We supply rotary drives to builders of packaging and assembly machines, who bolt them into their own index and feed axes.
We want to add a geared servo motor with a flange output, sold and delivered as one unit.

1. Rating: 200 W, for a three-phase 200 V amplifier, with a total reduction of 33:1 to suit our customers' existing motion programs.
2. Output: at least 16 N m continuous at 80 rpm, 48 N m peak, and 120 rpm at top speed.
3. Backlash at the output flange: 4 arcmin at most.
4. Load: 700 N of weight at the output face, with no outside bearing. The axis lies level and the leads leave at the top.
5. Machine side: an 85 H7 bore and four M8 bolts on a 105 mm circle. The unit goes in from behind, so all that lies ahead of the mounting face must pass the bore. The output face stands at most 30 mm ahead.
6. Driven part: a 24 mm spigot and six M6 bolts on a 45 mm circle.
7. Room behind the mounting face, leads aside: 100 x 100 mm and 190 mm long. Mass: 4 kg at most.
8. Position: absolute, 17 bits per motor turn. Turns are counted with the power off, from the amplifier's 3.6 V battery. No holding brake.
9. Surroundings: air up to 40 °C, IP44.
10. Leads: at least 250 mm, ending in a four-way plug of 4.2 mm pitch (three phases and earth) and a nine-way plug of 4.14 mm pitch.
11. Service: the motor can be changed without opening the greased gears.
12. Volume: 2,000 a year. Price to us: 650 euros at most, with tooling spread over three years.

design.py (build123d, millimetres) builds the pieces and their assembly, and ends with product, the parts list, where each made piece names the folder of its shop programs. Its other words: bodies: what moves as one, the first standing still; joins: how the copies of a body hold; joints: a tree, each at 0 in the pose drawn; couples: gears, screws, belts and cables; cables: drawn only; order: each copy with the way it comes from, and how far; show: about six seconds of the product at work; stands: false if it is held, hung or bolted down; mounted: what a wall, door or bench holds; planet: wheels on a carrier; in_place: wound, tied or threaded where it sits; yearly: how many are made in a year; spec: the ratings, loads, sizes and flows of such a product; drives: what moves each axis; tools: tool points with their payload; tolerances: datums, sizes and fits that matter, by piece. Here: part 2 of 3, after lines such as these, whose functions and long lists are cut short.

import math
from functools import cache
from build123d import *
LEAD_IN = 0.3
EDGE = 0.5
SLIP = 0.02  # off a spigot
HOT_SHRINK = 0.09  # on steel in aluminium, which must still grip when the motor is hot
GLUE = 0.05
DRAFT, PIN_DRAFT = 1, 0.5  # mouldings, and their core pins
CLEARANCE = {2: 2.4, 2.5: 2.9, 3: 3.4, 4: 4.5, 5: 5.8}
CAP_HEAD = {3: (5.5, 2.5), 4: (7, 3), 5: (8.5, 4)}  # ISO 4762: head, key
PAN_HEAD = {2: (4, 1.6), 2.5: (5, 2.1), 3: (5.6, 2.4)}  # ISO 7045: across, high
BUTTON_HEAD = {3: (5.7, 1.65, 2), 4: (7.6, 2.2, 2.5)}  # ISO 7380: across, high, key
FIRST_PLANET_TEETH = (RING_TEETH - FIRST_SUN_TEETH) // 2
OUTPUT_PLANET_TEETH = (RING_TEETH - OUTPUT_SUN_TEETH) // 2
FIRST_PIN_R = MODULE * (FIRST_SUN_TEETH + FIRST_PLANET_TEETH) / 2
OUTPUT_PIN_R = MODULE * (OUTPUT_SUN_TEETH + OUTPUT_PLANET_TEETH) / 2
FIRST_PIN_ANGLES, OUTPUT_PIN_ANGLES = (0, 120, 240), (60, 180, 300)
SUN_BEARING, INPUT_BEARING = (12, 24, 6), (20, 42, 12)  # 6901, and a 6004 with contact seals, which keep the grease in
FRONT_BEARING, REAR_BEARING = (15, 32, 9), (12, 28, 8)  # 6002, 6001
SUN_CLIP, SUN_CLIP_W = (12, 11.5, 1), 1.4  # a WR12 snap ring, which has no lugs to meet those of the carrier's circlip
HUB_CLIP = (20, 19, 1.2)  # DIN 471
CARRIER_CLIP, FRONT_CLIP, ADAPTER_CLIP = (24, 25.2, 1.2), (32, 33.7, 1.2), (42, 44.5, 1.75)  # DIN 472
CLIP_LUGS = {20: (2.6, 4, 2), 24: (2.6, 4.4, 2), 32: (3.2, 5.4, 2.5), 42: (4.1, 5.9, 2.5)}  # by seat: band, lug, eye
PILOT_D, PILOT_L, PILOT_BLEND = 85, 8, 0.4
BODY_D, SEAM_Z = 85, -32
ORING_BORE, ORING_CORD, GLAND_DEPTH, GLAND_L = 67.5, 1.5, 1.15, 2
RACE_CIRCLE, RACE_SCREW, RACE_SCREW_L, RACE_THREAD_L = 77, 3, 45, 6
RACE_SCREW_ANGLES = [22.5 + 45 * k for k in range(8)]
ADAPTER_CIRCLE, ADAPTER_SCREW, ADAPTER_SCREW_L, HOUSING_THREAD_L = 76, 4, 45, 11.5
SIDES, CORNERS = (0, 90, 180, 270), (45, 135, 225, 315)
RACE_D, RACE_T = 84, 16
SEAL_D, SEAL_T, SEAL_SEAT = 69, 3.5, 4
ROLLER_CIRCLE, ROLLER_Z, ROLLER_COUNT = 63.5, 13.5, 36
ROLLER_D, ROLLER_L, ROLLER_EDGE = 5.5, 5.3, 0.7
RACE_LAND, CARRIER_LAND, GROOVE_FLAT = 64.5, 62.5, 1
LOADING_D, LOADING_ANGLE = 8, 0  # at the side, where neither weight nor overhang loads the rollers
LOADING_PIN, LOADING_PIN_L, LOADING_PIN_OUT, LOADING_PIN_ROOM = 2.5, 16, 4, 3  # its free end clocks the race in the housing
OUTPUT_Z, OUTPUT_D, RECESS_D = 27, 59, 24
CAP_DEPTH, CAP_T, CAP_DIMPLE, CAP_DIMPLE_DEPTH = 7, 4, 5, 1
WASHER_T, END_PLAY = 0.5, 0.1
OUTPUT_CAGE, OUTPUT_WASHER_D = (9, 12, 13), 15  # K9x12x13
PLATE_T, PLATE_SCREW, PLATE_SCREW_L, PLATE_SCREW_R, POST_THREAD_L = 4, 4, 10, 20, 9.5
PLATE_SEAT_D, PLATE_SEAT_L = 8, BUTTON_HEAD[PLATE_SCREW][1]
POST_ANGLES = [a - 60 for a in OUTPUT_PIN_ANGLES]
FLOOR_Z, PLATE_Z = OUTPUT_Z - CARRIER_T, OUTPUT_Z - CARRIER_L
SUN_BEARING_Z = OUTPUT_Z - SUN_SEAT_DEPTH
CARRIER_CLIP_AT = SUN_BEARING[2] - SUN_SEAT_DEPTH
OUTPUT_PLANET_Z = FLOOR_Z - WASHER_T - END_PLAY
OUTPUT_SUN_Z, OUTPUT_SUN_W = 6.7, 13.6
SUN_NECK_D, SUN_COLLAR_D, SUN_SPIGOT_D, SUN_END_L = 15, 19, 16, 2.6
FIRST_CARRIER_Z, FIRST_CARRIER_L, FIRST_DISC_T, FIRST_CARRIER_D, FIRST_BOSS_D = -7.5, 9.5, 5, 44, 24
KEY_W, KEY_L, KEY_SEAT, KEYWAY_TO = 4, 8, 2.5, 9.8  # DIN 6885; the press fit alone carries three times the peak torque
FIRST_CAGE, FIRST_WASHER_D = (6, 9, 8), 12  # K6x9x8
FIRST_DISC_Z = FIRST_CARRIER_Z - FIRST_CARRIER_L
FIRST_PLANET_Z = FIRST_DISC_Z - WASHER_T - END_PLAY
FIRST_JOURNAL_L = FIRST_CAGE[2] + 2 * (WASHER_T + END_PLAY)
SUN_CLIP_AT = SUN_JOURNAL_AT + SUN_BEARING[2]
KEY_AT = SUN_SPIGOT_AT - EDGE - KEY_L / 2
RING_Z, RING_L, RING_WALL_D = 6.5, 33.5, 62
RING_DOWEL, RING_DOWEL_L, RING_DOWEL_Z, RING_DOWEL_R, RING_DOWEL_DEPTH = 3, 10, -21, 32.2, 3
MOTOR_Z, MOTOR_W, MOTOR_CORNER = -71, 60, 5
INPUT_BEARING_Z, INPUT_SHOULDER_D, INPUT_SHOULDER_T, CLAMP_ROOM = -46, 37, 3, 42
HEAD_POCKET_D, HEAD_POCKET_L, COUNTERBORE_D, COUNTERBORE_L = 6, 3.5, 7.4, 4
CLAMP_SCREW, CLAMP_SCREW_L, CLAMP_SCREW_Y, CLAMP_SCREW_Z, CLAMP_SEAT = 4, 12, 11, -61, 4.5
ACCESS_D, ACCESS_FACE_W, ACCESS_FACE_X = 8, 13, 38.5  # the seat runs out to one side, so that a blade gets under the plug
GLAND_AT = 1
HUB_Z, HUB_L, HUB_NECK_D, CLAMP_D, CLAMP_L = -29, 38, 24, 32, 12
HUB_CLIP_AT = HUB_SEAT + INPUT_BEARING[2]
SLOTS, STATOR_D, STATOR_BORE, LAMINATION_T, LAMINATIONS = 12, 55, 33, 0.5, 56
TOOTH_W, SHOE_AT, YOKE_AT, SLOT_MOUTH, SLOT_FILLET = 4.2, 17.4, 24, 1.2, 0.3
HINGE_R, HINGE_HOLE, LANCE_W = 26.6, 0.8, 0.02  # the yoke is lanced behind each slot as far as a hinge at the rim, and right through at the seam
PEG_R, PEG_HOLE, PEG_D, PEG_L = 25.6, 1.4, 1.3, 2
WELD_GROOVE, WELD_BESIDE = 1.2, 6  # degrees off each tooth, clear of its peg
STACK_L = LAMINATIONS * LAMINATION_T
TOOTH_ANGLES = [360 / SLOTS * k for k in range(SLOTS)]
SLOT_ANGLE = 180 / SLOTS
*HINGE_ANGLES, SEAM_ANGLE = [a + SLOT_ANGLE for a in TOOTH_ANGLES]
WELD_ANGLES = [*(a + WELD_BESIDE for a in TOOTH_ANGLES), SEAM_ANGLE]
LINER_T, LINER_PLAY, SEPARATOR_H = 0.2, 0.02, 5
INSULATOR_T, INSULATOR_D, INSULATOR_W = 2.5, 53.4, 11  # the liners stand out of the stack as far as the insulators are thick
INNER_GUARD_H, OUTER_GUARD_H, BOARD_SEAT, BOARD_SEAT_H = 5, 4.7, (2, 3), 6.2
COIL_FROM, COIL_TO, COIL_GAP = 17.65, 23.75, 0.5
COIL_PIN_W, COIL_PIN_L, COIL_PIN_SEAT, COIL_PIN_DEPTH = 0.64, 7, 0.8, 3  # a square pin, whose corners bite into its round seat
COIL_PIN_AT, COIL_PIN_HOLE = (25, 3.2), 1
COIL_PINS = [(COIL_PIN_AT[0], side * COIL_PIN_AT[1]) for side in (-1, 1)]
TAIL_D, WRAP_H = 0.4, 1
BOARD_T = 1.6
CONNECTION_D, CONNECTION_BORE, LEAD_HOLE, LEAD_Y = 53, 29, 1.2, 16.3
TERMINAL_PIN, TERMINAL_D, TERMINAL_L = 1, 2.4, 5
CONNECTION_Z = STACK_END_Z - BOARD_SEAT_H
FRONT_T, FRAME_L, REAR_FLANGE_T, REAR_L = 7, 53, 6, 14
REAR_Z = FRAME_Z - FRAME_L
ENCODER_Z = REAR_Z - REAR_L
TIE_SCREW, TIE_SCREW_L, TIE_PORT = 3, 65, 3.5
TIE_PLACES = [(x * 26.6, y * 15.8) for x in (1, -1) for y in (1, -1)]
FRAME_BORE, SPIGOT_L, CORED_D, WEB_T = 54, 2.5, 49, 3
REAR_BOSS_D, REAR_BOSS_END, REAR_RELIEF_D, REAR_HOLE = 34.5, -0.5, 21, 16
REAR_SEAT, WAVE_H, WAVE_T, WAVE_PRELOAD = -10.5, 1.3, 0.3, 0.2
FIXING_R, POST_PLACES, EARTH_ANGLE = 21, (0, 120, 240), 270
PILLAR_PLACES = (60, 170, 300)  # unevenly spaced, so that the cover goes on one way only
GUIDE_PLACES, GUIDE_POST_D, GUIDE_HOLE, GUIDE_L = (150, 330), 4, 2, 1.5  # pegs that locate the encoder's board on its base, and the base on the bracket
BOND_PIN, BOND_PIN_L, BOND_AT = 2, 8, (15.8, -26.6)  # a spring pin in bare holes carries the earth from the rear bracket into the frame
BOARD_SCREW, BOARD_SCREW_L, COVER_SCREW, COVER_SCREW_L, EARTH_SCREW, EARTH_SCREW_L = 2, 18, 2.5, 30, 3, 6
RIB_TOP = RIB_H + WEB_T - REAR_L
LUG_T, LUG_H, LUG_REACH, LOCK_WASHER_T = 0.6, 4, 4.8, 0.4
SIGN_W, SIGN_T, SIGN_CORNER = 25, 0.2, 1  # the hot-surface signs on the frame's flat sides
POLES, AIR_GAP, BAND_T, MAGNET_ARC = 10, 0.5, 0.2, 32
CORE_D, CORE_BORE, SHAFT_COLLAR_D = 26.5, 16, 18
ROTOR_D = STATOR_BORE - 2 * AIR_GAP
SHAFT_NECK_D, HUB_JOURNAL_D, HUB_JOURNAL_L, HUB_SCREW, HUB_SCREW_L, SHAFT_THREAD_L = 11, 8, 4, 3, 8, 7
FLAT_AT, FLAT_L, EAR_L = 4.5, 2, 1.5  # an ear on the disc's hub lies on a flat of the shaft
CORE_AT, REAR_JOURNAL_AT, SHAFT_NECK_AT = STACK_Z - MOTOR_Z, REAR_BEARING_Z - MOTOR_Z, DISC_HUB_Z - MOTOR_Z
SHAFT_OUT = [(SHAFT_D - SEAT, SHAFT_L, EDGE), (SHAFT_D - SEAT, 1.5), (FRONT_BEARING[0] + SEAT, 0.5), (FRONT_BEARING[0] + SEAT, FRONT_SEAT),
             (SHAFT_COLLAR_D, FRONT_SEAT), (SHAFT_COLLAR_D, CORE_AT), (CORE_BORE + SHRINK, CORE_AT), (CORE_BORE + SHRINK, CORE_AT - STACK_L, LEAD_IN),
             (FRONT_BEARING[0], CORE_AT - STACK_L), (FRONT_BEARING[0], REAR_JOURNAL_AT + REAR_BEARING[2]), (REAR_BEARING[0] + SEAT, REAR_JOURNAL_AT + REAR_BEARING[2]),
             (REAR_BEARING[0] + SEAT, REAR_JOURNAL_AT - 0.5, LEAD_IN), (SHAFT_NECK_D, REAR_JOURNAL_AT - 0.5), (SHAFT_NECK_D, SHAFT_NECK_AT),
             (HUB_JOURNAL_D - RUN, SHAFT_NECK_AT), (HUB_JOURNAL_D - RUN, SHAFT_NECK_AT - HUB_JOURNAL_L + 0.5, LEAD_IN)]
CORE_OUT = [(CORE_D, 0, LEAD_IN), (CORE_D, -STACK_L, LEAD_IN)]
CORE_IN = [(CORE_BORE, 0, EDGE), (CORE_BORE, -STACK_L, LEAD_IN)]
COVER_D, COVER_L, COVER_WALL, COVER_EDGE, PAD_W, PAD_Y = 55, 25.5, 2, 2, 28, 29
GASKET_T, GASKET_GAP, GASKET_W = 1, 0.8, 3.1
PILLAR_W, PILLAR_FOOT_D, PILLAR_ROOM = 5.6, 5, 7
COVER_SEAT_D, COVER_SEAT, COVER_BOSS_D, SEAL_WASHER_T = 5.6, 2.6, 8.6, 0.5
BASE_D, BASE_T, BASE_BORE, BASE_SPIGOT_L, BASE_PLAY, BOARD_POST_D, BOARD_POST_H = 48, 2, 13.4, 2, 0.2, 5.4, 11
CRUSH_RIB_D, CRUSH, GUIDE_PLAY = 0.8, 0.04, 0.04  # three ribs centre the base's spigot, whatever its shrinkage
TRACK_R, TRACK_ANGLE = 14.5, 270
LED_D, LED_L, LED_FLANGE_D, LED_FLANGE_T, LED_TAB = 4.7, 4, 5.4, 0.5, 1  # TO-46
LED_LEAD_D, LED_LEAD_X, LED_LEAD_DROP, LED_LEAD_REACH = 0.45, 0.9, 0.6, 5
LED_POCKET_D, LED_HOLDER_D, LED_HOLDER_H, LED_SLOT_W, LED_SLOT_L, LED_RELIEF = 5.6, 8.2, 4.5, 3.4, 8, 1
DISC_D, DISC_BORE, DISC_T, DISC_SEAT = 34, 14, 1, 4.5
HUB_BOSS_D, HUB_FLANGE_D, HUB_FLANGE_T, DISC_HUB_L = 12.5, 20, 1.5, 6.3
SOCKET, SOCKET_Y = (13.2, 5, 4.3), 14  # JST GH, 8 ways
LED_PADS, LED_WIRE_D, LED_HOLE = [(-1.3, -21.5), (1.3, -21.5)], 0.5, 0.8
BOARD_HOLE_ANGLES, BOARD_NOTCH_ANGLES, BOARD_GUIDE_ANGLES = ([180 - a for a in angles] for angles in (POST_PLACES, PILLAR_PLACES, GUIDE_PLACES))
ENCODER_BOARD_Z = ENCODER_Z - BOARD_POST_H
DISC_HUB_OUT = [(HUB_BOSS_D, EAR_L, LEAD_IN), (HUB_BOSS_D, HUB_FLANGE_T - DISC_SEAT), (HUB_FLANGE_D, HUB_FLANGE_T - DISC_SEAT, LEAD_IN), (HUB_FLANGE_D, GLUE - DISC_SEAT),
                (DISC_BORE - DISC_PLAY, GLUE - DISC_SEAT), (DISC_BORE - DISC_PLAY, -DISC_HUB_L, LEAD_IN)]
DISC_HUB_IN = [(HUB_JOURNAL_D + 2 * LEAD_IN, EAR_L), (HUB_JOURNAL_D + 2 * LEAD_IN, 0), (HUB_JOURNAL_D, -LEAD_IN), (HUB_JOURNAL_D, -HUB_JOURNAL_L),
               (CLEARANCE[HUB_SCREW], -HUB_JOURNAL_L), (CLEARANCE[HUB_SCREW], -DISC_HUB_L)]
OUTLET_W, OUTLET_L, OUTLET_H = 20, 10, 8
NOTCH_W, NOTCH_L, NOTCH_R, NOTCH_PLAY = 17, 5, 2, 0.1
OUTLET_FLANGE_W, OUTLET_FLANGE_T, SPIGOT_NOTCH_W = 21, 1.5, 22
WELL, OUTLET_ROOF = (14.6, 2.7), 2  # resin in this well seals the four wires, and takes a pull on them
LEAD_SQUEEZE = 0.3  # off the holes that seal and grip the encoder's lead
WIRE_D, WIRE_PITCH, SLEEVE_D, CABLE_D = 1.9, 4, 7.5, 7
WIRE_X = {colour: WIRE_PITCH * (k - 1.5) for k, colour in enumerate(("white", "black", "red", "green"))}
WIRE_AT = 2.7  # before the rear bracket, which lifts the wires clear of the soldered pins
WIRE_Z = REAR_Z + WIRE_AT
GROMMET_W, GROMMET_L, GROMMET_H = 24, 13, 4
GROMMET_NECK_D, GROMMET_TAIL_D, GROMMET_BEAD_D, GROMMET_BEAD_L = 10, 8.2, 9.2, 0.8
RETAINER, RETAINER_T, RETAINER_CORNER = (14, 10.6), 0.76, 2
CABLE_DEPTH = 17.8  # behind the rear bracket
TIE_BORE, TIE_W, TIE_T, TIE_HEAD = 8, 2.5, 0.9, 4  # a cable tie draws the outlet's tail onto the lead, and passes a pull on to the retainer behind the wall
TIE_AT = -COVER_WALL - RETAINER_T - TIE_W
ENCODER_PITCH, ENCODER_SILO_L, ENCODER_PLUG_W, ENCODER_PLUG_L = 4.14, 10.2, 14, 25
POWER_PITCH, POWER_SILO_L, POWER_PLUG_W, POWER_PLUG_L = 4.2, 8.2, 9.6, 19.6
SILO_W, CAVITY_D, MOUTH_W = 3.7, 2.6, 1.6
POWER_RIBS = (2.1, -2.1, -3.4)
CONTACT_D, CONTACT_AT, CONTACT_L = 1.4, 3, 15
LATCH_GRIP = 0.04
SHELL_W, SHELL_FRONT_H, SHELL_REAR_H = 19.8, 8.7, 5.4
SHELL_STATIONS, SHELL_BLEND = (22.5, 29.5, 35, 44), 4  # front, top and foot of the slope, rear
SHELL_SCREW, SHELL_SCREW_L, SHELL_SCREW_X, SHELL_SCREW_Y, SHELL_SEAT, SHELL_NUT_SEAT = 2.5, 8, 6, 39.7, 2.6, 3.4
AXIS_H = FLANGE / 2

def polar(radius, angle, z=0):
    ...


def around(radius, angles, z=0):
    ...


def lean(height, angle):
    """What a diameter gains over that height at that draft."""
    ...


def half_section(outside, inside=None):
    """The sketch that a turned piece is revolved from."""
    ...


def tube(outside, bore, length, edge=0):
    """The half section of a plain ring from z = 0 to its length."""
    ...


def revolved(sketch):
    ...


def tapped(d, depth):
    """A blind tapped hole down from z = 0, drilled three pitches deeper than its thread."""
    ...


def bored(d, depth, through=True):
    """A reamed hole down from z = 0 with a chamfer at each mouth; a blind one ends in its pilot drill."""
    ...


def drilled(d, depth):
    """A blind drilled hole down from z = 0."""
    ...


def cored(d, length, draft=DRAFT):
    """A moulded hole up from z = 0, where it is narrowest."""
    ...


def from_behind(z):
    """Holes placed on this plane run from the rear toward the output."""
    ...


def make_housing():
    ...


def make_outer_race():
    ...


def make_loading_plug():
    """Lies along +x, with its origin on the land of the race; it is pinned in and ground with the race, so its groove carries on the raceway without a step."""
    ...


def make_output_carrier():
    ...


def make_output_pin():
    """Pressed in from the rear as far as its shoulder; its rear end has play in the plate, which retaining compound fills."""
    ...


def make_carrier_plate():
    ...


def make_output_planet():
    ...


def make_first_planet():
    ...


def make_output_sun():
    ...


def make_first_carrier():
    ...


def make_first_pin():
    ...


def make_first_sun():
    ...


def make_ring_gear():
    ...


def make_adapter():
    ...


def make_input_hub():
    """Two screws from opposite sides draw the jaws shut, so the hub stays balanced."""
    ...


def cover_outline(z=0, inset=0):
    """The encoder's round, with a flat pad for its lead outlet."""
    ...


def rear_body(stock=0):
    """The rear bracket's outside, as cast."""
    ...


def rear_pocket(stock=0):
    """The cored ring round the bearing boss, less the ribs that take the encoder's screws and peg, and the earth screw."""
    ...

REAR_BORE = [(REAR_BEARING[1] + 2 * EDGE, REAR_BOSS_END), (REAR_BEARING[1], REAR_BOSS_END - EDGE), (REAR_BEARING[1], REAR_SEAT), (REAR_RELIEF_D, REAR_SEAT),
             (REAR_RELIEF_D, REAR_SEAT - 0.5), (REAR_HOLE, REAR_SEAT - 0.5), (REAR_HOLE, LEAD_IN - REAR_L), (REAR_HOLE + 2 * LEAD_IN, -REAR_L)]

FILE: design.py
def make_rear_bracket():
    with BuildPart() as bracket:
        add(rear_body())
        revolve(half_section([(STATOR_D - SLIP, SPIGOT_L, EDGE), (STATOR_D - SLIP, 0)]), Axis.Z)
        with Locations((0, 0, REAR_BOSS_END)):
            Cylinder(FIXING_R, 2 * SPIGOT_L, align=(Align.CENTER, Align.CENTER, Align.MIN), mode=Mode.SUBTRACT)
        add(rear_pocket(), mode=Mode.SUBTRACT)
        revolve(half_section(REAR_BORE), Axis.Z, mode=Mode.SUBTRACT)
        with Locations(TIE_PLACES):
            Hole(CLEARANCE[TIE_SCREW] / 2)
        for angles, thread in ((POST_PLACES, BOARD_SCREW), (PILLAR_PLACES, COVER_SCREW), ([EARTH_ANGLE], EARTH_SCREW)):
            with Locations(around(FIXING_R, angles)):
                Hole(thread / 2)
        Box(SPIGOT_NOTCH_W, MOTOR_W / 2, SPIGOT_L, align=(Align.CENTER, Align.MIN, Align.MIN), mode=Mode.SUBTRACT)
        with Locations(BOND_AT):
            add(drilled(BOND_PIN, BOND_PIN_L / 2), mode=Mode.SUBTRACT)
        with Locations(from_behind(-REAR_L)), Locations(polar(FIXING_R, -GUIDE_PLACES[1])):
            add(bored(GUIDE_HOLE, GUIDE_L + EDGE, through=False), mode=Mode.SUBTRACT)
    return bracket.part


def beside_slot(x, gap=0):
    """The point at that x which stays so far off the middle of the slot that follows the tooth on +x."""
    half = math.radians(SLOT_ANGLE)
    return x, x * math.tan(half) - gap / math.cos(half)


def across_slot(points):
    """Those points mirrored on to the next tooth, in reverse order."""
    return [polar(math.hypot(x, y), 2 * SLOT_ANGLE - math.degrees(math.atan2(y, x)))[:2] for x, y in points[::-1]]


def tooth_side():
    """The corners of the tooth on +x, from inside the bore round its shoe to the yoke."""
    return [beside_slot(STATOR_BORE / 2 - 1.5, SLOT_MOUTH / 2), beside_slot(SHOE_AT, SLOT_MOUTH / 2), (SHOE_AT, TOOTH_W / 2), (YOKE_AT, TOOTH_W / 2)]


def slot_outline():
    """The corners of the slot that follows the tooth on +x, from the bore round to the bore."""
    return [*tooth_side(), beside_slot(YOKE_AT), *across_slot(tooth_side())]


def make_lamination():
    """A hinged core: the welded stack is opened out, so that a flyer lays each coil in layers, and is then closed and welded at its seam."""
    with BuildSketch() as slot:
        Polygon(*slot_outline(), align=None)
        fillet(slot.vertices(), SLOT_FILLET)
        with Locations(polar(HINGE_R, SLOT_ANGLE)):
            Rectangle(HINGE_R - YOKE_AT, LANCE_W, rotation=SLOT_ANGLE, align=(Align.MAX, Align.CENTER))
    with BuildPart() as lamination:
        with BuildSketch():
            Circle((STATOR_D + HOT_SHRINK) / 2)
            Circle(STATOR_BORE / 2, mode=Mode.SUBTRACT)
            with PolarLocations(0, SLOTS):
                add(slot.sketch, mode=Mode.SUBTRACT)
            Rectangle(STATOR_D, LANCE_W, rotation=SEAM_ANGLE, align=(Align.MIN, Align.CENTER), mode=Mode.SUBTRACT)
            for d, radius, angles in ((HINGE_HOLE, HINGE_R, HINGE_ANGLES), (PEG_HOLE, PEG_R, TOOTH_ANGLES), (WELD_GROOVE, STATOR_D / 2, WELD_ANGLES)):
                with Locations(around(radius, angles)):
                    Circle(d / 2, mode=Mode.SUBTRACT)
        extrude(amount=LAMINATION_T)
    return lamination.part


def make_end_insulator():
    """Covers one end of the tooth on +x, so that the core can open; its outer guard holds the coil's two pins and seats the connection board."""
    side = [*tooth_side(), (YOKE_AT, INSULATOR_W / 2), (INSULATOR_D / 2, INSULATOR_W / 2)]
    with BuildSketch() as tooth:
        Polygon(*[(x, -y) for x, y in side], *side[::-1], align=None)
        Circle(INSULATOR_D / 2, mode=Mode.INTERSECT)
        Circle(STATOR_BORE / 2, mode=Mode.SUBTRACT)
    with BuildPart() as insulator:
        extrude(tooth.sketch, amount=INSULATOR_T)
        for x, keep, high in ((SHOE_AT, Keep.BOTTOM, INNER_GUARD_H), (YOKE_AT, Keep.TOP, OUTER_GUARD_H)):
            with BuildSketch(Plane.XY.offset(INSULATOR_T)):
                add(tooth.sketch)
                split(bisect_by=Plane.YZ.offset(x), keep=keep)
            extrude(amount=high - INSULATOR_T, taper=PIN_DRAFT)
        with BuildSketch(Plane.XY.offset(OUTER_GUARD_H)):
            with Locations(((YOKE_AT + INSULATOR_D / 2) / 2, 0)):
                Rectangle(*BOARD_SEAT)
        extrude(amount=BOARD_SEAT_H - OUTER_GUARD_H, taper=DRAFT)
        with Locations([(x, y, OUTER_GUARD_H) for x, y in COIL_PINS]):
            Hole(COIL_PIN_SEAT / 2, COIL_PIN_DEPTH)
        with Locations((PEG_R, 0)):
            Cylinder(PEG_D / 2, PEG_L, align=(Align.CENTER, Align.CENTER, Align.MAX))
    return insulator.part


def coil_pin_places():
    """Where the 24 pins stand, anticlockwise: two for each coil."""
    return [polar(math.hypot(x, y), a + math.degrees(math.atan2(y, x)))[:2] for a in TOOTH_ANGLES for x, y in COIL_PINS]


PHASE_PLACES = [(WIRE_X[colour], LEAD_Y) for colour in ("red", "white", "black")]  # U, V, W


def make_connection_board():
    with BuildPart() as board:
        with BuildSketch():
            Circle(CONNECTION_D / 2)
            Circle(CONNECTION_BORE / 2, mode=Mode.SUBTRACT)
            with Locations(coil_pin_places()):
                Circle(COIL_PIN_HOLE / 2, mode=Mode.SUBTRACT)
            with Locations(PHASE_PLACES):
                Circle(LEAD_HOLE / 2, mode=Mode.SUBTRACT)
        extrude(amount=BOARD_T)
    return board.part


def make_motor_shaft():
    with BuildPart() as shaft:
        revolve(half_section(SHAFT_OUT), Axis.Z)
        with Locations(from_behind(SHAFT_OUT[-1][1])):
            add(tapped(HUB_SCREW, SHAFT_THREAD_L), mode=Mode.SUBTRACT)
        with Locations((FLAT_AT, 0, SHAFT_NECK_AT)):
            Box(SHAFT_NECK_D, SHAFT_NECK_D, FLAT_L, align=(Align.MIN, Align.CENTER, Align.MIN), mode=Mode.SUBTRACT)
    return shaft.part


def make_rotor_core():
    with BuildPart() as core:
        revolve(half_section(CORE_OUT, CORE_IN), Axis.Z)
    return core.part


def outlet_well():
    """The well in the power outlet, which widens toward the inside of the motor."""
    with BuildPart() as well:
        with BuildSketch(Plane.XZ.offset(OUTLET_ROOF - OUTLET_H)):
            with Locations((0, WIRE_AT)):
                SlotOverall(*WELL)
        extrude(amount=2 * OUTLET_H, taper=-PIN_DRAFT)
    return well.part


def make_power_outlet():
    """Stands on the frame's top at y = 0, and grips the wall between its head and its inner flange; the rear bracket, at z = 0, traps it in its notch."""
    with BuildPart() as outlet:
        with BuildSketch(Plane.XZ):
            with Locations((0, WIRE_AT)):
                RectangleRounded(OUTLET_W, OUTLET_L, 1)
        extrude(amount=-OUTLET_H, taper=DRAFT)
        fillet(outlet.edges().group_by(Axis.Y)[-1], EDGE)
        with BuildSketch(Plane.XZ):
            RectangleRounded(NOTCH_W - NOTCH_PLAY, 2 * NOTCH_L - NOTCH_PLAY, NOTCH_R)
            split(bisect_by=Plane.ZX)
        extrude(amount=OUTLET_H)
        with BuildSketch():
            with Locations((0, -MOTOR_W / 2)):
                Circle((STATOR_D - NOTCH_PLAY) / 2)
            Rectangle(OUTLET_FLANGE_W, OUTLET_H, align=(Align.CENTER, Align.MAX), mode=Mode.INTERSECT)
        extrude(amount=NOTCH_L)
        with Locations((0, -MOTOR_W / 2)):
            Hole(STATOR_D / 2 - OUTLET_FLANGE_T)
        add(outlet_well(), mode=Mode.SUBTRACT)
        with Locations(Plane.XZ), Locations([(x, WIRE_AT) for x in WIRE_X.values()]):
            Hole(WIRE_D / 2)
    return outlet.part


# ---- Encoder
def encoder_outline(notches):
    """The outline that base and board share, notched at those angles for the cover's pillars."""
    with BuildSketch() as outline:
        Circle(BASE_D / 2)
        for angle in notches:
            with Locations(polar(FIXING_R + PILLAR_ROOM / 2, angle)):
                SlotCenterToCenter(PILLAR_ROOM, PILLAR_ROOM, rotation=angle, mode=Mode.SUBTRACT)
    return outline.sketch

def make_encoder_base():
    led = Rot(0, 0, TRACK_ANGLE) * Pos(TRACK_R, 0, 0)
    peg = revolved(half_section([(GUIDE_HOLE - GUIDE_PLAY, GUIDE_L, LEAD_IN), (GUIDE_HOLE - GUIDE_PLAY, 0)]))
    rib = revolved(half_section([(CRUSH_RIB_D, BASE_SPIGOT_L - LEAD_IN, LEAD_IN), (CRUSH_RIB_D, 0)]))
    with BuildPart() as base:
        extrude(encoder_outline(PILLAR_PLACES), amount=-BASE_T)
        revolve(half_section([(REAR_HOLE - BASE_PLAY, BASE_SPIGOT_L, LEAD_IN), (REAR_HOLE - BASE_PLAY, 0)]), Axis.Z)
        with Locations(around((REAR_HOLE - CRUSH_RIB_D) / 2 + CRUSH, POST_PLACES)):
            add(rib)
        with BuildSketch(Plane.XY.offset(-BASE_T)):
            for angles, d in ((POST_PLACES, BOARD_POST_D), (GUIDE_PLACES, GUIDE_POST_D)):
                with Locations(around(FIXING_R, angles)):
                    Circle(d / 2)
        extrude(amount=BASE_T - BOARD_POST_H, taper=DRAFT)
        with Locations(from_behind(-BOARD_POST_H)), Locations(around(FIXING_R, [-a for a in GUIDE_PLACES])):
            add(peg)
        with Locations(polar(FIXING_R, GUIDE_PLACES[1])):
            add(peg)
        with BuildSketch(Plane.XY.offset(-BASE_T)):
            with Locations(led):
                Circle(LED_HOLDER_D / 2)
        extrude(amount=BASE_T - LED_HOLDER_H, taper=DRAFT)
        with Locations((0, 0, -BASE_T)):
            add(cored(BASE_BORE, BASE_T + BASE_SPIGOT_L), mode=Mode.SUBTRACT)
        with Locations(around(FIXING_R, POST_PLACES, -BOARD_POST_H)):
            add(cored(CLEARANCE[BOARD_SCREW], BOARD_POST_H, PIN_DRAFT), mode=Mode.SUBTRACT)
        with Locations(led), Locations(from_behind(-BASE_T)):
            add(cored(LED_POCKET_D, LED_HOLDER_H - BASE_T), mode=Mode.SUBTRACT)
        with BuildSketch(Plane.XY.offset(LED_RELIEF - BASE_T)):  # for the LED's tab and leads
            with Locations(led):
                SlotCenterPoint(((LED_SLOT_L - LED_SLOT_W / 2) / 2, 0), (0, 0), LED_SLOT_W)
        extrude(amount=-LED_HOLDER_H, taper=-DRAFT, mode=Mode.SUBTRACT)
    return base.part


def make_disc_hub():
    with BuildPart() as hub:
        revolve(half_section(DISC_HUB_OUT, DISC_HUB_IN), Axis.Z)
        with Locations((FLAT_AT + SLIP, 0, 0)):
            Box(HUB_BOSS_D, HUB_FLANGE_D, EAR_L, align=(Align.MAX, Align.CENTER, Align.MIN), mode=Mode.SUBTRACT)
    return hub.part


def make_encoder_board():
    """Its parts face the rear, so it is drawn turned over about y."""
    with BuildPart() as board:
        with BuildSketch():
            add(encoder_outline(BOARD_NOTCH_ANGLES))
            with Locations(around(FIXING_R, BOARD_GUIDE_ANGLES)):
                Circle(GUIDE_HOLE / 2, mode=Mode.SUBTRACT)
            with Locations(around(FIXING_R, BOARD_HOLE_ANGLES)):
                Circle(BOARD_SCREW / 2 + 0.1, mode=Mode.SUBTRACT)
            with Locations(LED_PADS):
                Circle(LED_HOLE / 2, mode=Mode.SUBTRACT)
        extrude(amount=BOARD_T)
    return board.part


def cover_room():
    """The inside of the cover, with the three pillars that its screws pass through and the bosses that sink their heads."""
    deep = COVER_L - GASKET_GAP - COVER_WALL
    with BuildPart() as room:
        extrude(cover_outline(-GASKET_GAP, COVER_WALL), amount=-deep, taper=DRAFT)
        fillet(room.edges().group_by(Axis.Z)[0], EDGE)
        with BuildSketch(Plane.XY.offset(-GASKET_GAP - deep)):
            for angle in PILLAR_PLACES:
                with Locations(polar(FIXING_R + PILLAR_W / 2, angle)):
                    SlotCenterToCenter(PILLAR_W, PILLAR_W + lean(deep, DRAFT), rotation=angle)
        extrude(amount=deep, taper=DRAFT, mode=Mode.SUBTRACT)
        with BuildSketch(Plane.XY.offset(-GASKET_GAP - deep)):
            for angle in PILLAR_PLACES:
                with Locations(polar(FIXING_R + PILLAR_W / 2, angle)):
                    SlotCenterToCenter(PILLAR_W, COVER_BOSS_D, rotation=angle)
        extrude(amount=COVER_SEAT, taper=DRAFT, mode=Mode.SUBTRACT)
    return room.part


def grommet_plane():
    """On the pad's sloping top, with z along the lead."""
    y = PAD_Y - lean(CABLE_DEPTH - GASKET_GAP, DRAFT) / 2
    return Plane((0, y, -CABLE_DEPTH), x_dir=(1, 0, 0), z_dir=(0, 1, -math.tan(math.radians(DRAFT))))


def make_encoder_cover():
    with BuildPart() as cover:
        extrude(cover_outline(-GASKET_GAP), amount=GASKET_GAP - COVER_L, taper=DRAFT)
        fillet(cover.edges().group_by(Axis.Z)[0], COVER_EDGE - EDGE)
        add(cover_room(), mode=Mode.SUBTRACT)
        with Locations(around(FIXING_R, PILLAR_PLACES, -GASKET_GAP)):
            Cylinder(PILLAR_FOOT_D / 2, GASKET_GAP, align=(Align.CENTER, Align.CENTER, Align.MIN))  # the feet set the gasket's squeeze
        with Locations(around(FIXING_R, PILLAR_PLACES, COVER_SEAT - COVER_L)):
            add(cored(CLEARANCE[COVER_SCREW] - 0.2, COVER_L - COVER_SEAT, PIN_DRAFT), mode=Mode.SUBTRACT)
            Cylinder(COVER_SEAT_D / 2, COVER_SEAT, align=(Align.CENTER, Align.CENTER, Align.MAX), mode=Mode.SUBTRACT)
        with Locations(Plane(grommet_plane().origin, z_dir=(0, 1, 0))):
            Cylinder(GROMMET_NECK_D / 2, 4 * COVER_WALL, mode=Mode.SUBTRACT)
    return cover.part


def make_cover_gasket():
    with BuildPart() as gasket:
        with BuildSketch():
            add(cover_outline())
            add(cover_outline(0, GASKET_W), mode=Mode.SUBTRACT)
        extrude(amount=GASKET_T)
    return gasket.part


def make_encoder_outlet():
    """Lies on the cover's pad at z = 0; its neck is squeezed in the hole, and a bead keeps the cable tie on its tail."""
    with BuildPart() as outlet:
        Box(GROMMET_W, GROMMET_L, GROMMET_H, align=(Align.CENTER, Align.CENTER, Align.MIN))
        fillet(outlet.edges().filter_by(Axis.Z) + outlet.edges().group_by(Axis.Z)[-1], 1)
        revolve(half_section([(GROMMET_NECK_D + 0.4, 0), (GROMMET_NECK_D + 0.4, -COVER_WALL, LEAD_IN), (GROMMET_TAIL_D, -COVER_WALL), (GROMMET_TAIL_D, TIE_AT),
                              (GROMMET_BEAD_D, TIE_AT), (GROMMET_BEAD_D, TIE_AT - GROMMET_BEAD_L, LEAD_IN)]), Axis.Z)
        Hole((CABLE_D - LEAD_SQUEEZE) / 2)
    return outlet.part


def make_outlet_retainer():
    with BuildPart() as retainer:
        with BuildSketch():
            RectangleRounded(*RETAINER, RETAINER_CORNER)
            Circle(GROMMET_TAIL_D / 2, mode=Mode.SUBTRACT)
        extrude(amount=RETAINER_T)
    return retainer.part


# ---- Bought parts
def make_ring(outside, bore, length, edge=0):
    """Washers, dowels and bands; also needle cages and lock washers, without their needles and teeth"""
    with BuildPart() as ring:
        revolve(tube(outside, bore, length, edge), Axis.Z)
    return ring.part


def make_inner_ring(bore, outside, width):
    return make_ring(bore + 0.32 * (outside - bore), bore, width, LEAD_IN)


def make_outer_ring(bore, outside, width):
    return make_ring(outside, bore + 0.32 * (outside - bore) + 0.5, width, LEAD_IN)


def make_circlip(seat, groove, thick):
    """Lies in its groove, open toward +y, with a lug for the pliers on each end; its band does not taper"""
    band, lug, eye = CLIP_LUGS[seat]
    side = math.copysign(1, seat - groove)
    with BuildPart() as clip:
        with BuildSketch():
            Circle(max(groove / 2, groove / 2 + side * band))
            Circle(min(groove / 2, groove / 2 + side * band), mode=Mode.SUBTRACT)
            Rectangle(2 * lug, seat, align=(Align.CENTER, Align.MIN), mode=Mode.SUBTRACT)
            reach = groove / 2 + side * lug / 2
            with Locations([(x, math.sqrt(reach ** 2 - x ** 2)) for x in (lug, -lug)]):
                Circle(lug / 2 - 0.02)
                Circle(eye / 2, mode=Mode.SUBTRACT)
        extrude(amount=thick)
    return clip.part


def make_snap_ring(seat, groove, thick):
    """Lies in its groove, open toward +y."""
    with BuildPart() as ring:
        revolve(tube(groove + 2 * SUN_CLIP_W, groove, thick), Axis.Z)
        Box(seat / 6, seat, 3 * thick, align=(Align.CENTER, Align.MIN, Align.CENTER), mode=Mode.SUBTRACT)
    return ring.part


def make_cap_screw(d, length):
    head, key = CAP_HEAD[d]
    with BuildPart() as screw:
        revolve(half_section([(head, d, 0.1 * d), (head, 0), (d, 0), (d, -length, 0.12 * d)]), Axis.Z)
        with BuildSketch(Plane.XY.offset(d)):
            RegularPolygon(key / 2, 6, major_radius=False)
        extrude(amount=-0.55 * d, mode=Mode.SUBTRACT)
    return screw.part


def make_pan_screw(d, length):
    head, high = PAN_HEAD[d]
    with BuildPart() as screw:
        revolve(half_section([(head, high), (head, 0), (d, 0), (d, -length, 0.12 * d)]), Axis.Z)
        fillet(screw.edges().group_by(Axis.Z)[-1], 0.55 * high)
        with BuildSketch(Plane.XY.offset(high)):
            Rectangle(0.55 * head, 0.14 * head)
            Rectangle(0.14 * head, 0.55 * head)
        extrude(amount=-0.6 * high, mode=Mode.SUBTRACT)
    return screw.part


def make_button_screw(d, length):
    head, high, key = BUTTON_HEAD[d]
    with BuildPart() as screw:
        revolve(half_section([(head, high), (head, 0), (d, 0), (d, -length, 0.12 * d)]), Axis.Z)
        fillet(screw.edges().group_by(Axis.Z)[-1], 0.85 * high)
        with BuildSketch(Plane.XY.offset(high)):
            RegularPolygon(key / 2, 6, major_radius=False)
        extrude(amount=-0.6 * high, mode=Mode.SUBTRACT)
    return screw.part


def make_shell_nut():
    with BuildPart() as nut:
        with BuildSketch():
            RegularPolygon(SHELL_SCREW, 6, major_radius=False)
        extrude(amount=0.8 * SHELL_SCREW)
        revolve(tube(2.32 * SHELL_SCREW, SHELL_SCREW, 0.8 * SHELL_SCREW, 0.25), Axis.Z, mode=Mode.INTERSECT)
    return nut.part


def make_spring_pin(d, length):
    """As it sits in its hole, with the slit shut"""
    with BuildPart() as pin:
        revolve(half_section([(d, length, 0.2), (d, 0, 0.2)], [(0.6 * d, length), (0.6 * d, 0)]), Axis.Z)
    return pin.part


def make_roller():
    with BuildPart() as roller:
        revolve(half_section([(ROLLER_D, ROLLER_L / 2, ROLLER_EDGE), (ROLLER_D, -ROLLER_L / 2, ROLLER_EDGE)]), Axis.Z)
    return roller.part


def make_key():
    with BuildPart() as key:
        with BuildSketch(Plane.YZ):
            SlotOverall(KEY_L, KEY_W, rotation=90)
        extrude(amount=KEY_W)
    return key.part


def make_oring():
    with BuildPart() as ring:
        Torus((ORING_BORE + ORING_CORD) / 2, ORING_CORD / 2)
    return ring.part


def make_output_seal():
    """The steel-backed face looks out, with a groove between it and the dust lip; the main lip is drawn 0.15 into the output."""
    dust_lip = [(OUTPUT_D + 3, SEAL_T, LEAD_IN), (OUTPUT_D + 2.4, SEAL_T - 1), (OUTPUT_D, SEAL_T - 0.6), (OUTPUT_D, SEAL_T - 0.9), (OUTPUT_D + 1.4, SEAL_T - 1.6)]
    main_lip = [(OUTPUT_D - 0.3, 1), (OUTPUT_D - 0.3, 0.7), (OUTPUT_D + 1.2, 0.4), (OUTPUT_D + 4, SEAL_T - 1.2)]
    with BuildPart() as seal:
        revolve(half_section([(SEAL_D + 0.2, SEAL_T, EDGE), (SEAL_D + 0.2, 0, LEAD_IN)], [*dust_lip, *main_lip, (SEAL_D - 2.4, SEAL_T - 1.2), (SEAL_D - 2.4, 0)]), Axis.Z)
    return seal.part


def make_end_cap():
    with BuildPart() as cap:
        revolve(half_section([(0, -CAP_DIMPLE_DEPTH), (CAP_DIMPLE, 0), (RECESS_D + 0.6, 0, EDGE), (RECESS_D + 0.6, -CAP_T, EDGE)],
                             [(0, -1.2 - CAP_DIMPLE_DEPTH), (CAP_DIMPLE, -1.4), (RECESS_D - 3, -1.4), (RECESS_D - 3, -CAP_T)]), Axis.Z)
    return cap.part


def make_access_plug():
    """The rim of its head is bevelled underneath, for a blade."""
    with BuildPart() as plug:
        revolve(half_section([(ACCESS_D + 3.5, 2, LEAD_IN), (ACCESS_D + 3.5, 0, 0.8), (ACCESS_D + 0.4, 0), (ACCESS_D + 0.4, -5, EDGE)],
                             [(0, 2), (0, -1), (ACCESS_D - 3, -1), (ACCESS_D - 3, -5)]), Axis.Z)
    return plug.part


def make_slot_liner():
    """Folded right round both coil sides of the slot: it covers the shoes, closes the mouth, and stands between the coils with two taller legs."""
    def side(inset, gap=0):
        return [beside_slot(SHOE_AT + inset, gap), (SHOE_AT + inset, TOOTH_W / 2 + inset), (YOKE_AT - inset, TOOTH_W / 2 + inset), beside_slot(YOKE_AT - inset, gap)]

    outside, window = side(LINER_PLAY), side(LINER_PLAY + LINER_T, LINER_T)
    with BuildPart() as liner:
        with BuildSketch() as section:
            Polygon(*outside, *across_slot(outside[1:3]), align=None)
            fillet(section.vertices(), SLOT_FILLET)
            for corners in (window, across_slot(window)):
                Polygon(*corners, align=None, mode=Mode.SUBTRACT)
        extrude(amount=STACK_L / 2 + INSULATOR_T, both=True)
        with BuildSketch():
            Polygon(window[0], window[3], *across_slot([window[0], window[3]]), align=None)
        extrude(amount=STACK_L / 2 + SEPARATOR_H, both=True)
    return liner.part


def make_coil():
    """Wound round the tooth on +x; each end is wrapped round its pin, toward the rear."""
    window, long = TOOTH_W + 2 * (LINER_T + 2 * LINER_PLAY), STACK_L + 2 * INSULATOR_T
    with BuildPart() as coil:
        for x in (COIL_FROM, COIL_TO):
            build = beside_slot(x, COIL_GAP)[1] - window / 2
            with BuildSketch(Plane.YZ.offset(x)):
                RectangleRounded(window + 2 * build, long + 2 * build, build)
        loft()
        Box(STATOR_D, window, long, mode=Mode.SUBTRACT)
        with BuildSketch(Plane.XY.offset(-STACK_L / 2 - OUTER_GUARD_H)):
            with Locations(COIL_PINS):
                Circle(COIL_PIN_SEAT / 2 + TAIL_D)
                Rectangle(COIL_PIN_AT[0] - COIL_TO + TAIL_D, TAIL_D, align=(Align.MAX, Align.CENTER))
                Rectangle(COIL_PIN_W, COIL_PIN_W, mode=Mode.SUBTRACT)
        extrude(amount=-WRAP_H)
    return coil.part


def make_phase_terminal():
    """Its pin goes through the connection board, whose rear face lies at z = 0; its barrel takes the wire from +y."""
    level = WIRE_Z - CONNECTION_Z + BOARD_T
    with BuildPart() as terminal:
        Cylinder(TERMINAL_PIN / 2, BOARD_T + EDGE, align=(Align.CENTER, Align.CENTER, Align.MIN))
        Box(TERMINAL_PIN + EDGE, TERMINAL_PIN, -level, align=(Align.CENTER, Align.CENTER, Align.MAX))
        with BuildSketch(Plane.XZ):
            with Locations((0, level)):
                Circle(TERMINAL_D / 2)
        extrude(amount=-TERMINAL_L)
    return terminal.part


def make_potting():
    with BuildPart() as resin:
        add(outlet_well())
        with Locations((0, -MOTOR_W / 2)):
            Hole(STATOR_D / 2 - OUTLET_FLANGE_T)
        with Locations(Plane.XZ), Locations([(x, WIRE_AT) for x in WIRE_X.values()]):
            Hole(WIRE_D / 2)
    return resin.part


def make_magnet():
    with BuildPart() as magnet:
        revolve(tube(ROTOR_D - 2 * BAND_T, CORE_D + 2 * GLUE, STACK_L), Axis.Z, MAGNET_ARC)
    return magnet.part


def make_wave_washer():
    """A single turn with three waves. Free, it stands twice as high as its room; it is drawn just into the bearing"""
    wide, rise = 2.6, (WAVE_H + WAVE_PRELOAD - WAVE_T) / 2
    with BuildPart() as washer:
        for angle in range(30, 381, 10):
            with BuildSketch(Plane(polar(REAR_BEARING[1] / 2 - 0.3 - wide / 2, angle, rise * math.cos(math.radians(3 * angle))), x_dir=polar(1, angle), z_dir=polar(1, angle - 90))):
                Rectangle(wide, WAVE_T)
        loft()
    return washer.part


def make_earth_lug():
    with BuildPart() as lug:
        with BuildSketch():
            Circle(PAN_HEAD[EARTH_SCREW][0] / 2)
            Rectangle(WIRE_D + 1, LUG_REACH, align=(Align.CENTER, Align.MIN))
            with Locations((0, LUG_REACH)):
                Circle(WIRE_D / 2 + 0.6)
            Circle(CLEARANCE[EARTH_SCREW] / 2 - 0.1, mode=Mode.SUBTRACT)
        extrude(amount=LUG_T)
        with Locations((0, LUG_REACH, LUG_T)):
            add(make_ring(WIRE_D + 1.2, WIRE_D, LUG_H - LUG_T))
    return lug.part


def make_cable_tie():
    with BuildPart() as tie:
        with BuildSketch():
            Circle(TIE_BORE / 2 + TIE_T)
            Rectangle(TIE_BORE / 2 + TIE_HEAD, TIE_HEAD, align=(Align.MAX, Align.CENTER))
            Circle(TIE_BORE / 2, mode=Mode.SUBTRACT)
        extrude(amount=TIE_W)
    return tie.part


def make_warning_sign():
    """A triangle that points toward +y; its print is not drawn."""
    with BuildPart() as sign:
        with BuildSketch() as outline:
            Polygon(*[polar(SIGN_W / math.sqrt(3), a)[:2] for a in (90, 210, 330)], align=None)
            fillet(outline.vertices(), SIGN_CORNER)
        extrude(amount=SIGN_T)
    return sign.part


def make_led():
    """Stands on its flange, with its tab and its two bent leads toward +x."""
    with BuildPart() as led:
        Cylinder(LED_D / 2, LED_L, align=(Align.CENTER, Align.CENTER, Align.MIN))
        fillet(led.edges().group_by(Axis.Z)[-1], 1.5)
        with BuildSketch():
            Circle(LED_FLANGE_D / 2)
            Rectangle(LED_FLANGE_D / 2 + LED_TAB, LED_TAB, align=(Align.MIN, Align.CENTER))
        extrude(amount=LED_FLANGE_T)
        for at in (LED_LEAD_X, -LED_LEAD_X):
            with BuildLine(Plane.XZ.offset(-at)):
                FilletPolyline((at, 0), (at, -LED_LEAD_DROP), (LED_LEAD_REACH, -LED_LEAD_DROP), radius=LED_LEAD_D)
            with BuildSketch():
                with Locations((at, at)):
                    Circle(LED_LEAD_D / 2)
            sweep()
    return led.part


def make_code_disc():
    with BuildPart() as disc:
        revolve(tube(DISC_D, DISC_BORE, DISC_T), Axis.Z)
    return disc.part


def make_block(size):
    with BuildPart() as block:
        Box(*size, align=(Align.CENTER, Align.CENTER, Align.MIN))
    return block.part


def make_board_socket():
    wide, deep, high = SOCKET
    with BuildPart() as socket:
        add(make_block(SOCKET))
        with Locations((0, 0.8, 0.6)):
            Box(wide - 1.6, deep, high - 1.2, align=(Align.CENTER, Align.CENTER, Align.MIN), mode=Mode.SUBTRACT)
    return socket.part


def make_board_plug():
    wide, deep, high = SOCKET
    with BuildPart() as plug:
        with Locations((0, 1.3, 0.6)):
            Box(wide - 1.6 + LATCH_GRIP, deep + 1, high - 1.2, align=(Align.CENTER, Align.CENTER, Align.MIN))
        with Locations((0, deep / 2 + 1, 0.6)):
            Box(wide - 1.6, 1.6, high + 1, align=(Align.CENTER, Align.CENTER, Align.MIN))
    return plug.part


def ways(pitch, count):
    """The places of a square plug's contacts, as (x, z)."""
    row = [pitch * (k - (count - 1) / 2) for k in range(count)]
    return [(x, z) for z in row[::-1] for x in row]


def make_encoder_plug():
    """The mating face lies at y = 0, and the lead leaves toward +y."""
    top = ENCODER_PLUG_W / 2
    with BuildPart() as plug:
        with BuildSketch(Plane.XZ):
            with Locations(ways(ENCODER_PITCH, 3)):
                RectangleRounded(SILO_W, SILO_W, EDGE)
        extrude(amount=-ENCODER_SILO_L)
        with BuildSketch(Plane.XZ.offset(-ENCODER_SILO_L)):
            RectangleRounded(ENCODER_PLUG_W, ENCODER_PLUG_W, EDGE)
        extrude(amount=ENCODER_SILO_L - ENCODER_PLUG_L)
        with Locations((0, ENCODER_PLUG_L, 0)):
            Box(ENCODER_PLUG_W + 2, 1.2, ENCODER_PLUG_W, align=(Align.CENTER, Align.MAX, Align.CENTER))
        with BuildSketch(Plane.YZ):
            Polygon((4.4, top + 2.2), (5.6, top + 0.9), (6.8, top + 0.9), (6.8, top + 2.3), (10.6, top + 2), (10.6, top), (12.6, top), (12.6, top + 1.8),
                    (20.5, top + 0.8), (20.5, top + 2), (5.4, top + 3.7), (4.4, top + 3.4), align=None)
        extrude(amount=1.6, both=True)
        with BuildSketch(Plane.YZ):  # the rib along the latch
            Polygon((7, top + 3), (20.5, top + 1.5), (20.5, top + 2.3), (10, top + 3.8), align=None)
        extrude(amount=EDGE, both=True)
        with Locations((0, SHELL_STATIONS[0], -top)):  # the rib across its underside
            Box(ENCODER_PLUG_W - 2, 1.6, 3, align=(Align.CENTER, Align.MAX, Align.MAX))
        with Locations(Plane.XZ), Locations(ways(ENCODER_PITCH, 3)):
            Hole(CAVITY_D / 2)
    return plug.part


def make_clamp_shell():
    """One of two like halves: each takes a screw's head on one side and a nut on the other."""
    front, crest, foot, rear = SHELL_STATIONS
    with BuildPart() as shell:
        with BuildSketch(Plane.YZ) as side:
            Polygon((front, 0), (rear, 0), (rear, SHELL_REAR_H), (foot, SHELL_REAR_H), (crest, SHELL_FRONT_H), (front, SHELL_FRONT_H), align=None)
            fillet(side.vertices().filter_by_position(Axis.X, crest, foot), SHELL_BLEND)
        extrude(amount=SHELL_W / 2, both=True)
        fillet(shell.edges().filter_by_position(Axis.Z, 0.1, SHELL_FRONT_H) - shell.edges().filter_by(Axis.X).filter_by_position(Axis.Y, front + 1, rear - 1), 0.8)
        with Locations((0, front, SHELL_FRONT_H)):
            Box(12.6, 4.6, 1.2, mode=Mode.SUBTRACT)
        with Locations((0, front, 0)):
            Box(ENCODER_PLUG_W, 2 * (crest - front), ENCODER_PLUG_W, mode=Mode.SUBTRACT)
        with Locations((0, ENCODER_PLUG_L, 0)):
            Box(ENCODER_PLUG_W + 2.2, 1.2, ENCODER_PLUG_W, align=(Align.CENTER, Align.MAX, Align.CENTER), mode=Mode.SUBTRACT)
        with Locations(Plane.XZ):
            Hole((CABLE_D - LEAD_SQUEEZE) / 2)
        with Locations((SHELL_SCREW_X, SHELL_SCREW_Y, SHELL_REAR_H), (-SHELL_SCREW_X, SHELL_SCREW_Y, SHELL_REAR_H)):
            Hole(CLEARANCE[SHELL_SCREW] / 2)
        with BuildSketch(Plane.XY.offset(SHELL_SEAT)):
            with Locations((SHELL_SCREW_X, SHELL_SCREW_Y)):
                Circle(PAN_HEAD[SHELL_SCREW][0] / 2 + LEAD_IN)
        extrude(amount=SHELL_FRONT_H, mode=Mode.SUBTRACT)
        with BuildSketch(Plane.XY.offset(SHELL_NUT_SEAT)):
            with Locations((-SHELL_SCREW_X, SHELL_SCREW_Y)):
                RegularPolygon(SHELL_SCREW + 0.04, 6, major_radius=False)
        extrude(amount=SHELL_FRONT_H, mode=Mode.SUBTRACT)
    return shell.part


def make_power_plug():
    """The mating face lies at y = 0, the lead leaves toward +y, and the latch is on +x."""
    side = POWER_PLUG_W / 2
    with BuildPart() as plug:
        with BuildSketch(Plane.XZ):
            for k, place in enumerate(ways(POWER_PITCH, 2)):
                with Locations(place):
                    RectangleRounded(SILO_W, SILO_W, 0.9 if k in (1, 2) else LEAD_IN)
        extrude(amount=-POWER_SILO_L)
        with BuildSketch(Plane.XZ.offset(-POWER_SILO_L)):
            RectangleRounded(POWER_PLUG_W, POWER_PLUG_W, LEAD_IN)
        extrude(amount=POWER_SILO_L - POWER_PLUG_L)
        with Locations((0, POWER_PLUG_L - EDGE, 0)):
            Box(POWER_PLUG_W + 2, 1, POWER_PLUG_W)
        with Locations((-side, POWER_SILO_L + EDGE, 0)):
            Box(1, 1, POWER_PLUG_W)
        with Locations([(-side, (POWER_SILO_L + POWER_PLUG_L) / 2, z) for z in POWER_RIBS]):
            Box(0.8, POWER_PLUG_L - POWER_SILO_L, 0.7)
        with BuildSketch():
            Polygon((side + 3.2, 2), (side + 3.6, 15), (side + 2.4, 15), (side + 2.2, 10.5), (side, 10.5), (side, 8.8), (side + 2.2, 8.8), (side + 2, 4.4),
                    (side + 0.8, 4.4), (side + 0.8, 3.4), (side + 1.8, 2), align=None)
        extrude(amount=1.8, both=True)
        with BuildSketch(Plane.XZ.offset(-CONTACT_AT)):
            with Locations(ways(POWER_PITCH, 2)):
                RectangleRounded(CAVITY_D, CAVITY_D, EDGE)
        extrude(amount=-POWER_PLUG_L, mode=Mode.SUBTRACT)
        with BuildSketch(Plane.XZ):
            with Locations(ways(POWER_PITCH, 2)):
                Rectangle(MOUTH_W, MOUTH_W)
        extrude(amount=-CONTACT_AT, mode=Mode.SUBTRACT)
        mouths = [edge for face in plug.faces().filter_by(Plane.XZ).group_by(Axis.Y)[0] for edge in face.inner_wires()[0].edges()]
        chamfer(mouths, (CAVITY_D - MOUTH_W) / 2)
    return plug.part


def make_contact():
    """A crimped socket contact, along +y."""
    with BuildPart() as contact:
        with Locations(Plane.ZX):
            add(revolved(half_section([(CAVITY_D + LATCH_GRIP, CONTACT_L), (CAVITY_D + LATCH_GRIP, 9), (CONTACT_D + 0.5, 8), (CONTACT_D + 0.5, CONTACT_AT)], [(0, CONTACT_L), (0, 7), (CONTACT_D, 7), (CONTACT_D, CONTACT_AT)])))
    return contact.part


UNIT = Pos(0, 0, AXIS_H) * Rot(90, 0, 0)
TURNED_OVER = Rot(180, 0, 0)
ENCODER_PLUG = Pos(-86.2, -130.6, 6) * Rot(0, 0, -24.5) * Rot(14.5, 0, 0) * Rot(0, -2, 0)
POWER_PLUG = Pos(-18.8, -145.4, 24) * Rot(0, 0, 40) * Rot(-7.5, 0, 0)


def at(z, radius=0, angle=0):
    """A place at that station, turned about the centreline."""
    return UNIT * Pos(0, 0, z) * Rot(0, 0, angle) * Pos(radius, 0, 0)


def point(place, x=0, y=0, z=0):
    return [round(v, 3) for v in (place * Pos(x, y, z)).position]


def way(place, x=0, y=0, z=0):
    return [round(v, 4) for v in ((place * Pos(x, y, z)).position - place.position).normalized()]


ROLLER_ANGLES = [LOADING_ANGLE + 360 / ROLLER_COUNT * (k + 1) for k in range(ROLLER_COUNT)]
BOARD = at(ENCODER_BOARD_Z) * Rot(0, 180, 0)
SOCKET_PLACE = BOARD * Pos(0, SOCKET_Y, BOARD_T) * Rot(0, 0, 180)
OUTLET = at(REAR_Z) * Pos(0, MOTOR_W / 2, 0)
TIE_SEATS = [at(REAR_Z - REAR_FLANGE_T - LOCK_WASHER_T) * Pos(x, y, 0) for x, y in TIE_PLACES]
GROMMET = at(ENCODER_Z) * grommet_plane().location
LUG = at(REAR_Z + RIB_TOP + LOCK_WASHER_T, FIXING_R, EARTH_ANGLE) * Rot(0, 0, 6)
SHELLS = (ENCODER_PLUG, ENCODER_PLUG * Rot(0, 180, 0))
ENCODER_WAYS = [place for k, place in enumerate(ways(ENCODER_PITCH, 3)) if k != 5]  # way 6 is empty
POWER_WAYS = {1: (-1, 1), 2: (-1, -1), 3: (1, 1), 4: (1, -1)}  # their sides in x and z; on a Mini-Fit Jr., 1 and 4 are the square silos, and 3 and 4 lie by the latch

if __name__ == "__main__":
    roller, lamination, coil, liner, magnet = make_roller(), make_lamination(), make_coil(), make_slot_liner(), make_magnet()
    output_pin, output_planet, first_pin, first_planet = make_output_pin(), make_output_planet(), make_first_pin(), make_first_planet()
    output_washer, first_washer = make_ring(OUTPUT_WASHER_D, OUTPUT_CAGE[0] + 0.1, WASHER_T), make_ring(FIRST_WASHER_D, FIRST_CAGE[0] + 0.1, WASHER_T)
    output_cage, first_cage = (make_ring(outside, bore, width, LEAD_IN) for bore, outside, width in (OUTPUT_CAGE, FIRST_CAGE))
    insulator, oring, shell, contact, terminal = make_end_insulator(), make_oring(), make_clamp_shell(), make_contact(), make_phase_terminal()
    coil_pin, lock_washer = make_block((COIL_PIN_W, COIL_PIN_W, COIL_PIN_L)), make_ring(2 * EARTH_SCREW, EARTH_SCREW + 0.2, LOCK_WASHER_T)
    assembly = Compound(children=[
        at(0) * make_housing(),  # Housing-1
        at(PILOT_L) * make_outer_race(),  # Outer race-1
        at(ROLLER_Z, RACE_LAND / 2, LOADING_ANGLE) * make_loading_plug(),  # Loading plug-1
        at(PILOT_L - LOADING_PIN_OUT, RACE_CIRCLE / 2, LOADING_ANGLE) * make_ring(LOADING_PIN, 0, LOADING_PIN_L, 0.25),  # Plug pin-1
        *[at(ROLLER_Z, ROLLER_CIRCLE / 2, a) * Rot(0, 45 * (-1) ** k, 0) * roller for k, a in enumerate(ROLLER_ANGLES)],  # Roller
        at(PILOT_L + RACE_T - SEAL_SEAT) * make_output_seal(),  # Output seal-1
        *[at(z) * oring for z in (PILOT_L - GLAND_L / 2, SEAM_Z + GLAND_AT + GLAND_L / 2)],  # O-ring
        *[at(SEAM_Z, RACE_CIRCLE / 2, a) * TURNED_OVER * make_cap_screw(RACE_SCREW, RACE_SCREW_L) for a in RACE_SCREW_ANGLES],  # Race screw
        at(OUTPUT_Z) * make_output_carrier(),  # Output carrier-1
        at(OUTPUT_Z - CAP_DEPTH) * make_end_cap(),  # End cap-1

        *[at(OUTPUT_Z, OUTPUT_PIN_R, a) * output_pin for a in OUTPUT_PIN_ANGLES],  # Output pin
        *[at(z, OUTPUT_PIN_R, a) * output_washer for z in (FLOOR_Z - WASHER_T, PLATE_Z) for a in OUTPUT_PIN_ANGLES],  # Output washer
        *[at(OUTPUT_PLANET_Z - OUTPUT_CAGE[2], OUTPUT_PIN_R, a) * output_cage for a in OUTPUT_PIN_ANGLES],  # Output needle cage
        *[at(OUTPUT_PLANET_Z, OUTPUT_PIN_R, a) * Rot(0, 0, 180 / OUTPUT_PLANET_TEETH) * output_planet for a in OUTPUT_PIN_ANGLES],  # Output planet
        at(PLATE_Z) * make_carrier_plate(),  # Carrier plate-1
        *[at(PLATE_Z - PLATE_T + PLATE_SEAT_L, PLATE_SCREW_R, a) * TURNED_OVER * make_button_screw(PLATE_SCREW, PLATE_SCREW_L) for a in POST_ANGLES],  # Plate screw
        at(SUN_BEARING_Z) * make_outer_ring(*SUN_BEARING),  # Sun bearing outer ring-1
        at(SUN_BEARING_Z) * make_inner_ring(*SUN_BEARING),  # Sun bearing inner ring-1
        at(OUTPUT_Z + CARRIER_CLIP_AT) * make_circlip(*CARRIER_CLIP),  # Carrier circlip-1
        at(OUTPUT_SUN_Z + SUN_CLIP_AT) * make_snap_ring(*SUN_CLIP),  # Sun circlip-1
        at(OUTPUT_SUN_Z) * make_output_sun(),  # Output sun-1
        at(OUTPUT_SUN_Z + KEY_AT, SUN_SPIGOT_D / 2 - KEY_SEAT) * make_key(),  # Sun key-1
        at(FIRST_CARRIER_Z) * make_first_carrier(),  # First carrier-1
        *[at(FIRST_DISC_Z, FIRST_PIN_R, a) * first_pin for a in FIRST_PIN_ANGLES],  # First pin
        *[at(z, FIRST_PIN_R, a) * first_washer for z in (FIRST_DISC_Z - WASHER_T, FIRST_DISC_Z - FIRST_JOURNAL_L) for a in FIRST_PIN_ANGLES],  # First washer
        *[at(FIRST_PLANET_Z - FIRST_CAGE[2], FIRST_PIN_R, a) * first_cage for a in FIRST_PIN_ANGLES],  # First needle cage
        *[at(FIRST_PLANET_Z, FIRST_PIN_R, a) * Rot(0, 0, 180 / FIRST_PLANET_TEETH) * first_planet for a in FIRST_PIN_ANGLES],  # First planet
        at(RING_Z) * make_ring_gear(),  # Ring gear-1
        *[at(RING_DOWEL_Z, RING_DOWEL_R, a) * Rot(0, 90, 0) * make_ring(RING_DOWEL, 0, RING_DOWEL_L, LEAD_IN) for a in CORNERS],  # Ring dowel
        at(SEAM_Z) * make_adapter(),  # Adapter-1
        *[at(MOTOR_Z + COUNTERBORE_L, ADAPTER_CIRCLE / 2, a) * TURNED_OVER * make_cap_screw(ADAPTER_SCREW, ADAPTER_SCREW_L) for a in SIDES],  # Adapter screw
        at(CLAMP_SCREW_Z) * Pos(ACCESS_FACE_X, CLAMP_SCREW_Y, 0) * Rot(0, 90, 0) * make_access_plug(),  # Access plug-1
        at(INPUT_BEARING_Z) * make_outer_ring(*INPUT_BEARING),  # Input bearing outer ring-1
        at(INPUT_BEARING_Z) * make_inner_ring(*INPUT_BEARING),  # Input bearing inner ring-1
        at(INPUT_BEARING_Z + INPUT_BEARING[2]) * make_circlip(*ADAPTER_CLIP),  # Adapter circlip-1
        at(HUB_Z + HUB_CLIP_AT) * make_circlip(*HUB_CLIP),  # Hub circlip-1
        at(HUB_Z) * make_input_hub(),  # Input hub-1
        *[at(CLAMP_SCREW_Z, CLAMP_SEAT, a) * Pos(0, CLAMP_SCREW_Y, 0) * Rot(0, 90, 0) * make_cap_screw(CLAMP_SCREW, CLAMP_SCREW_L) for a in (0, 180)],  # Clamp screw
        at(HUB_Z) * make_first_sun(),  # First sun-1
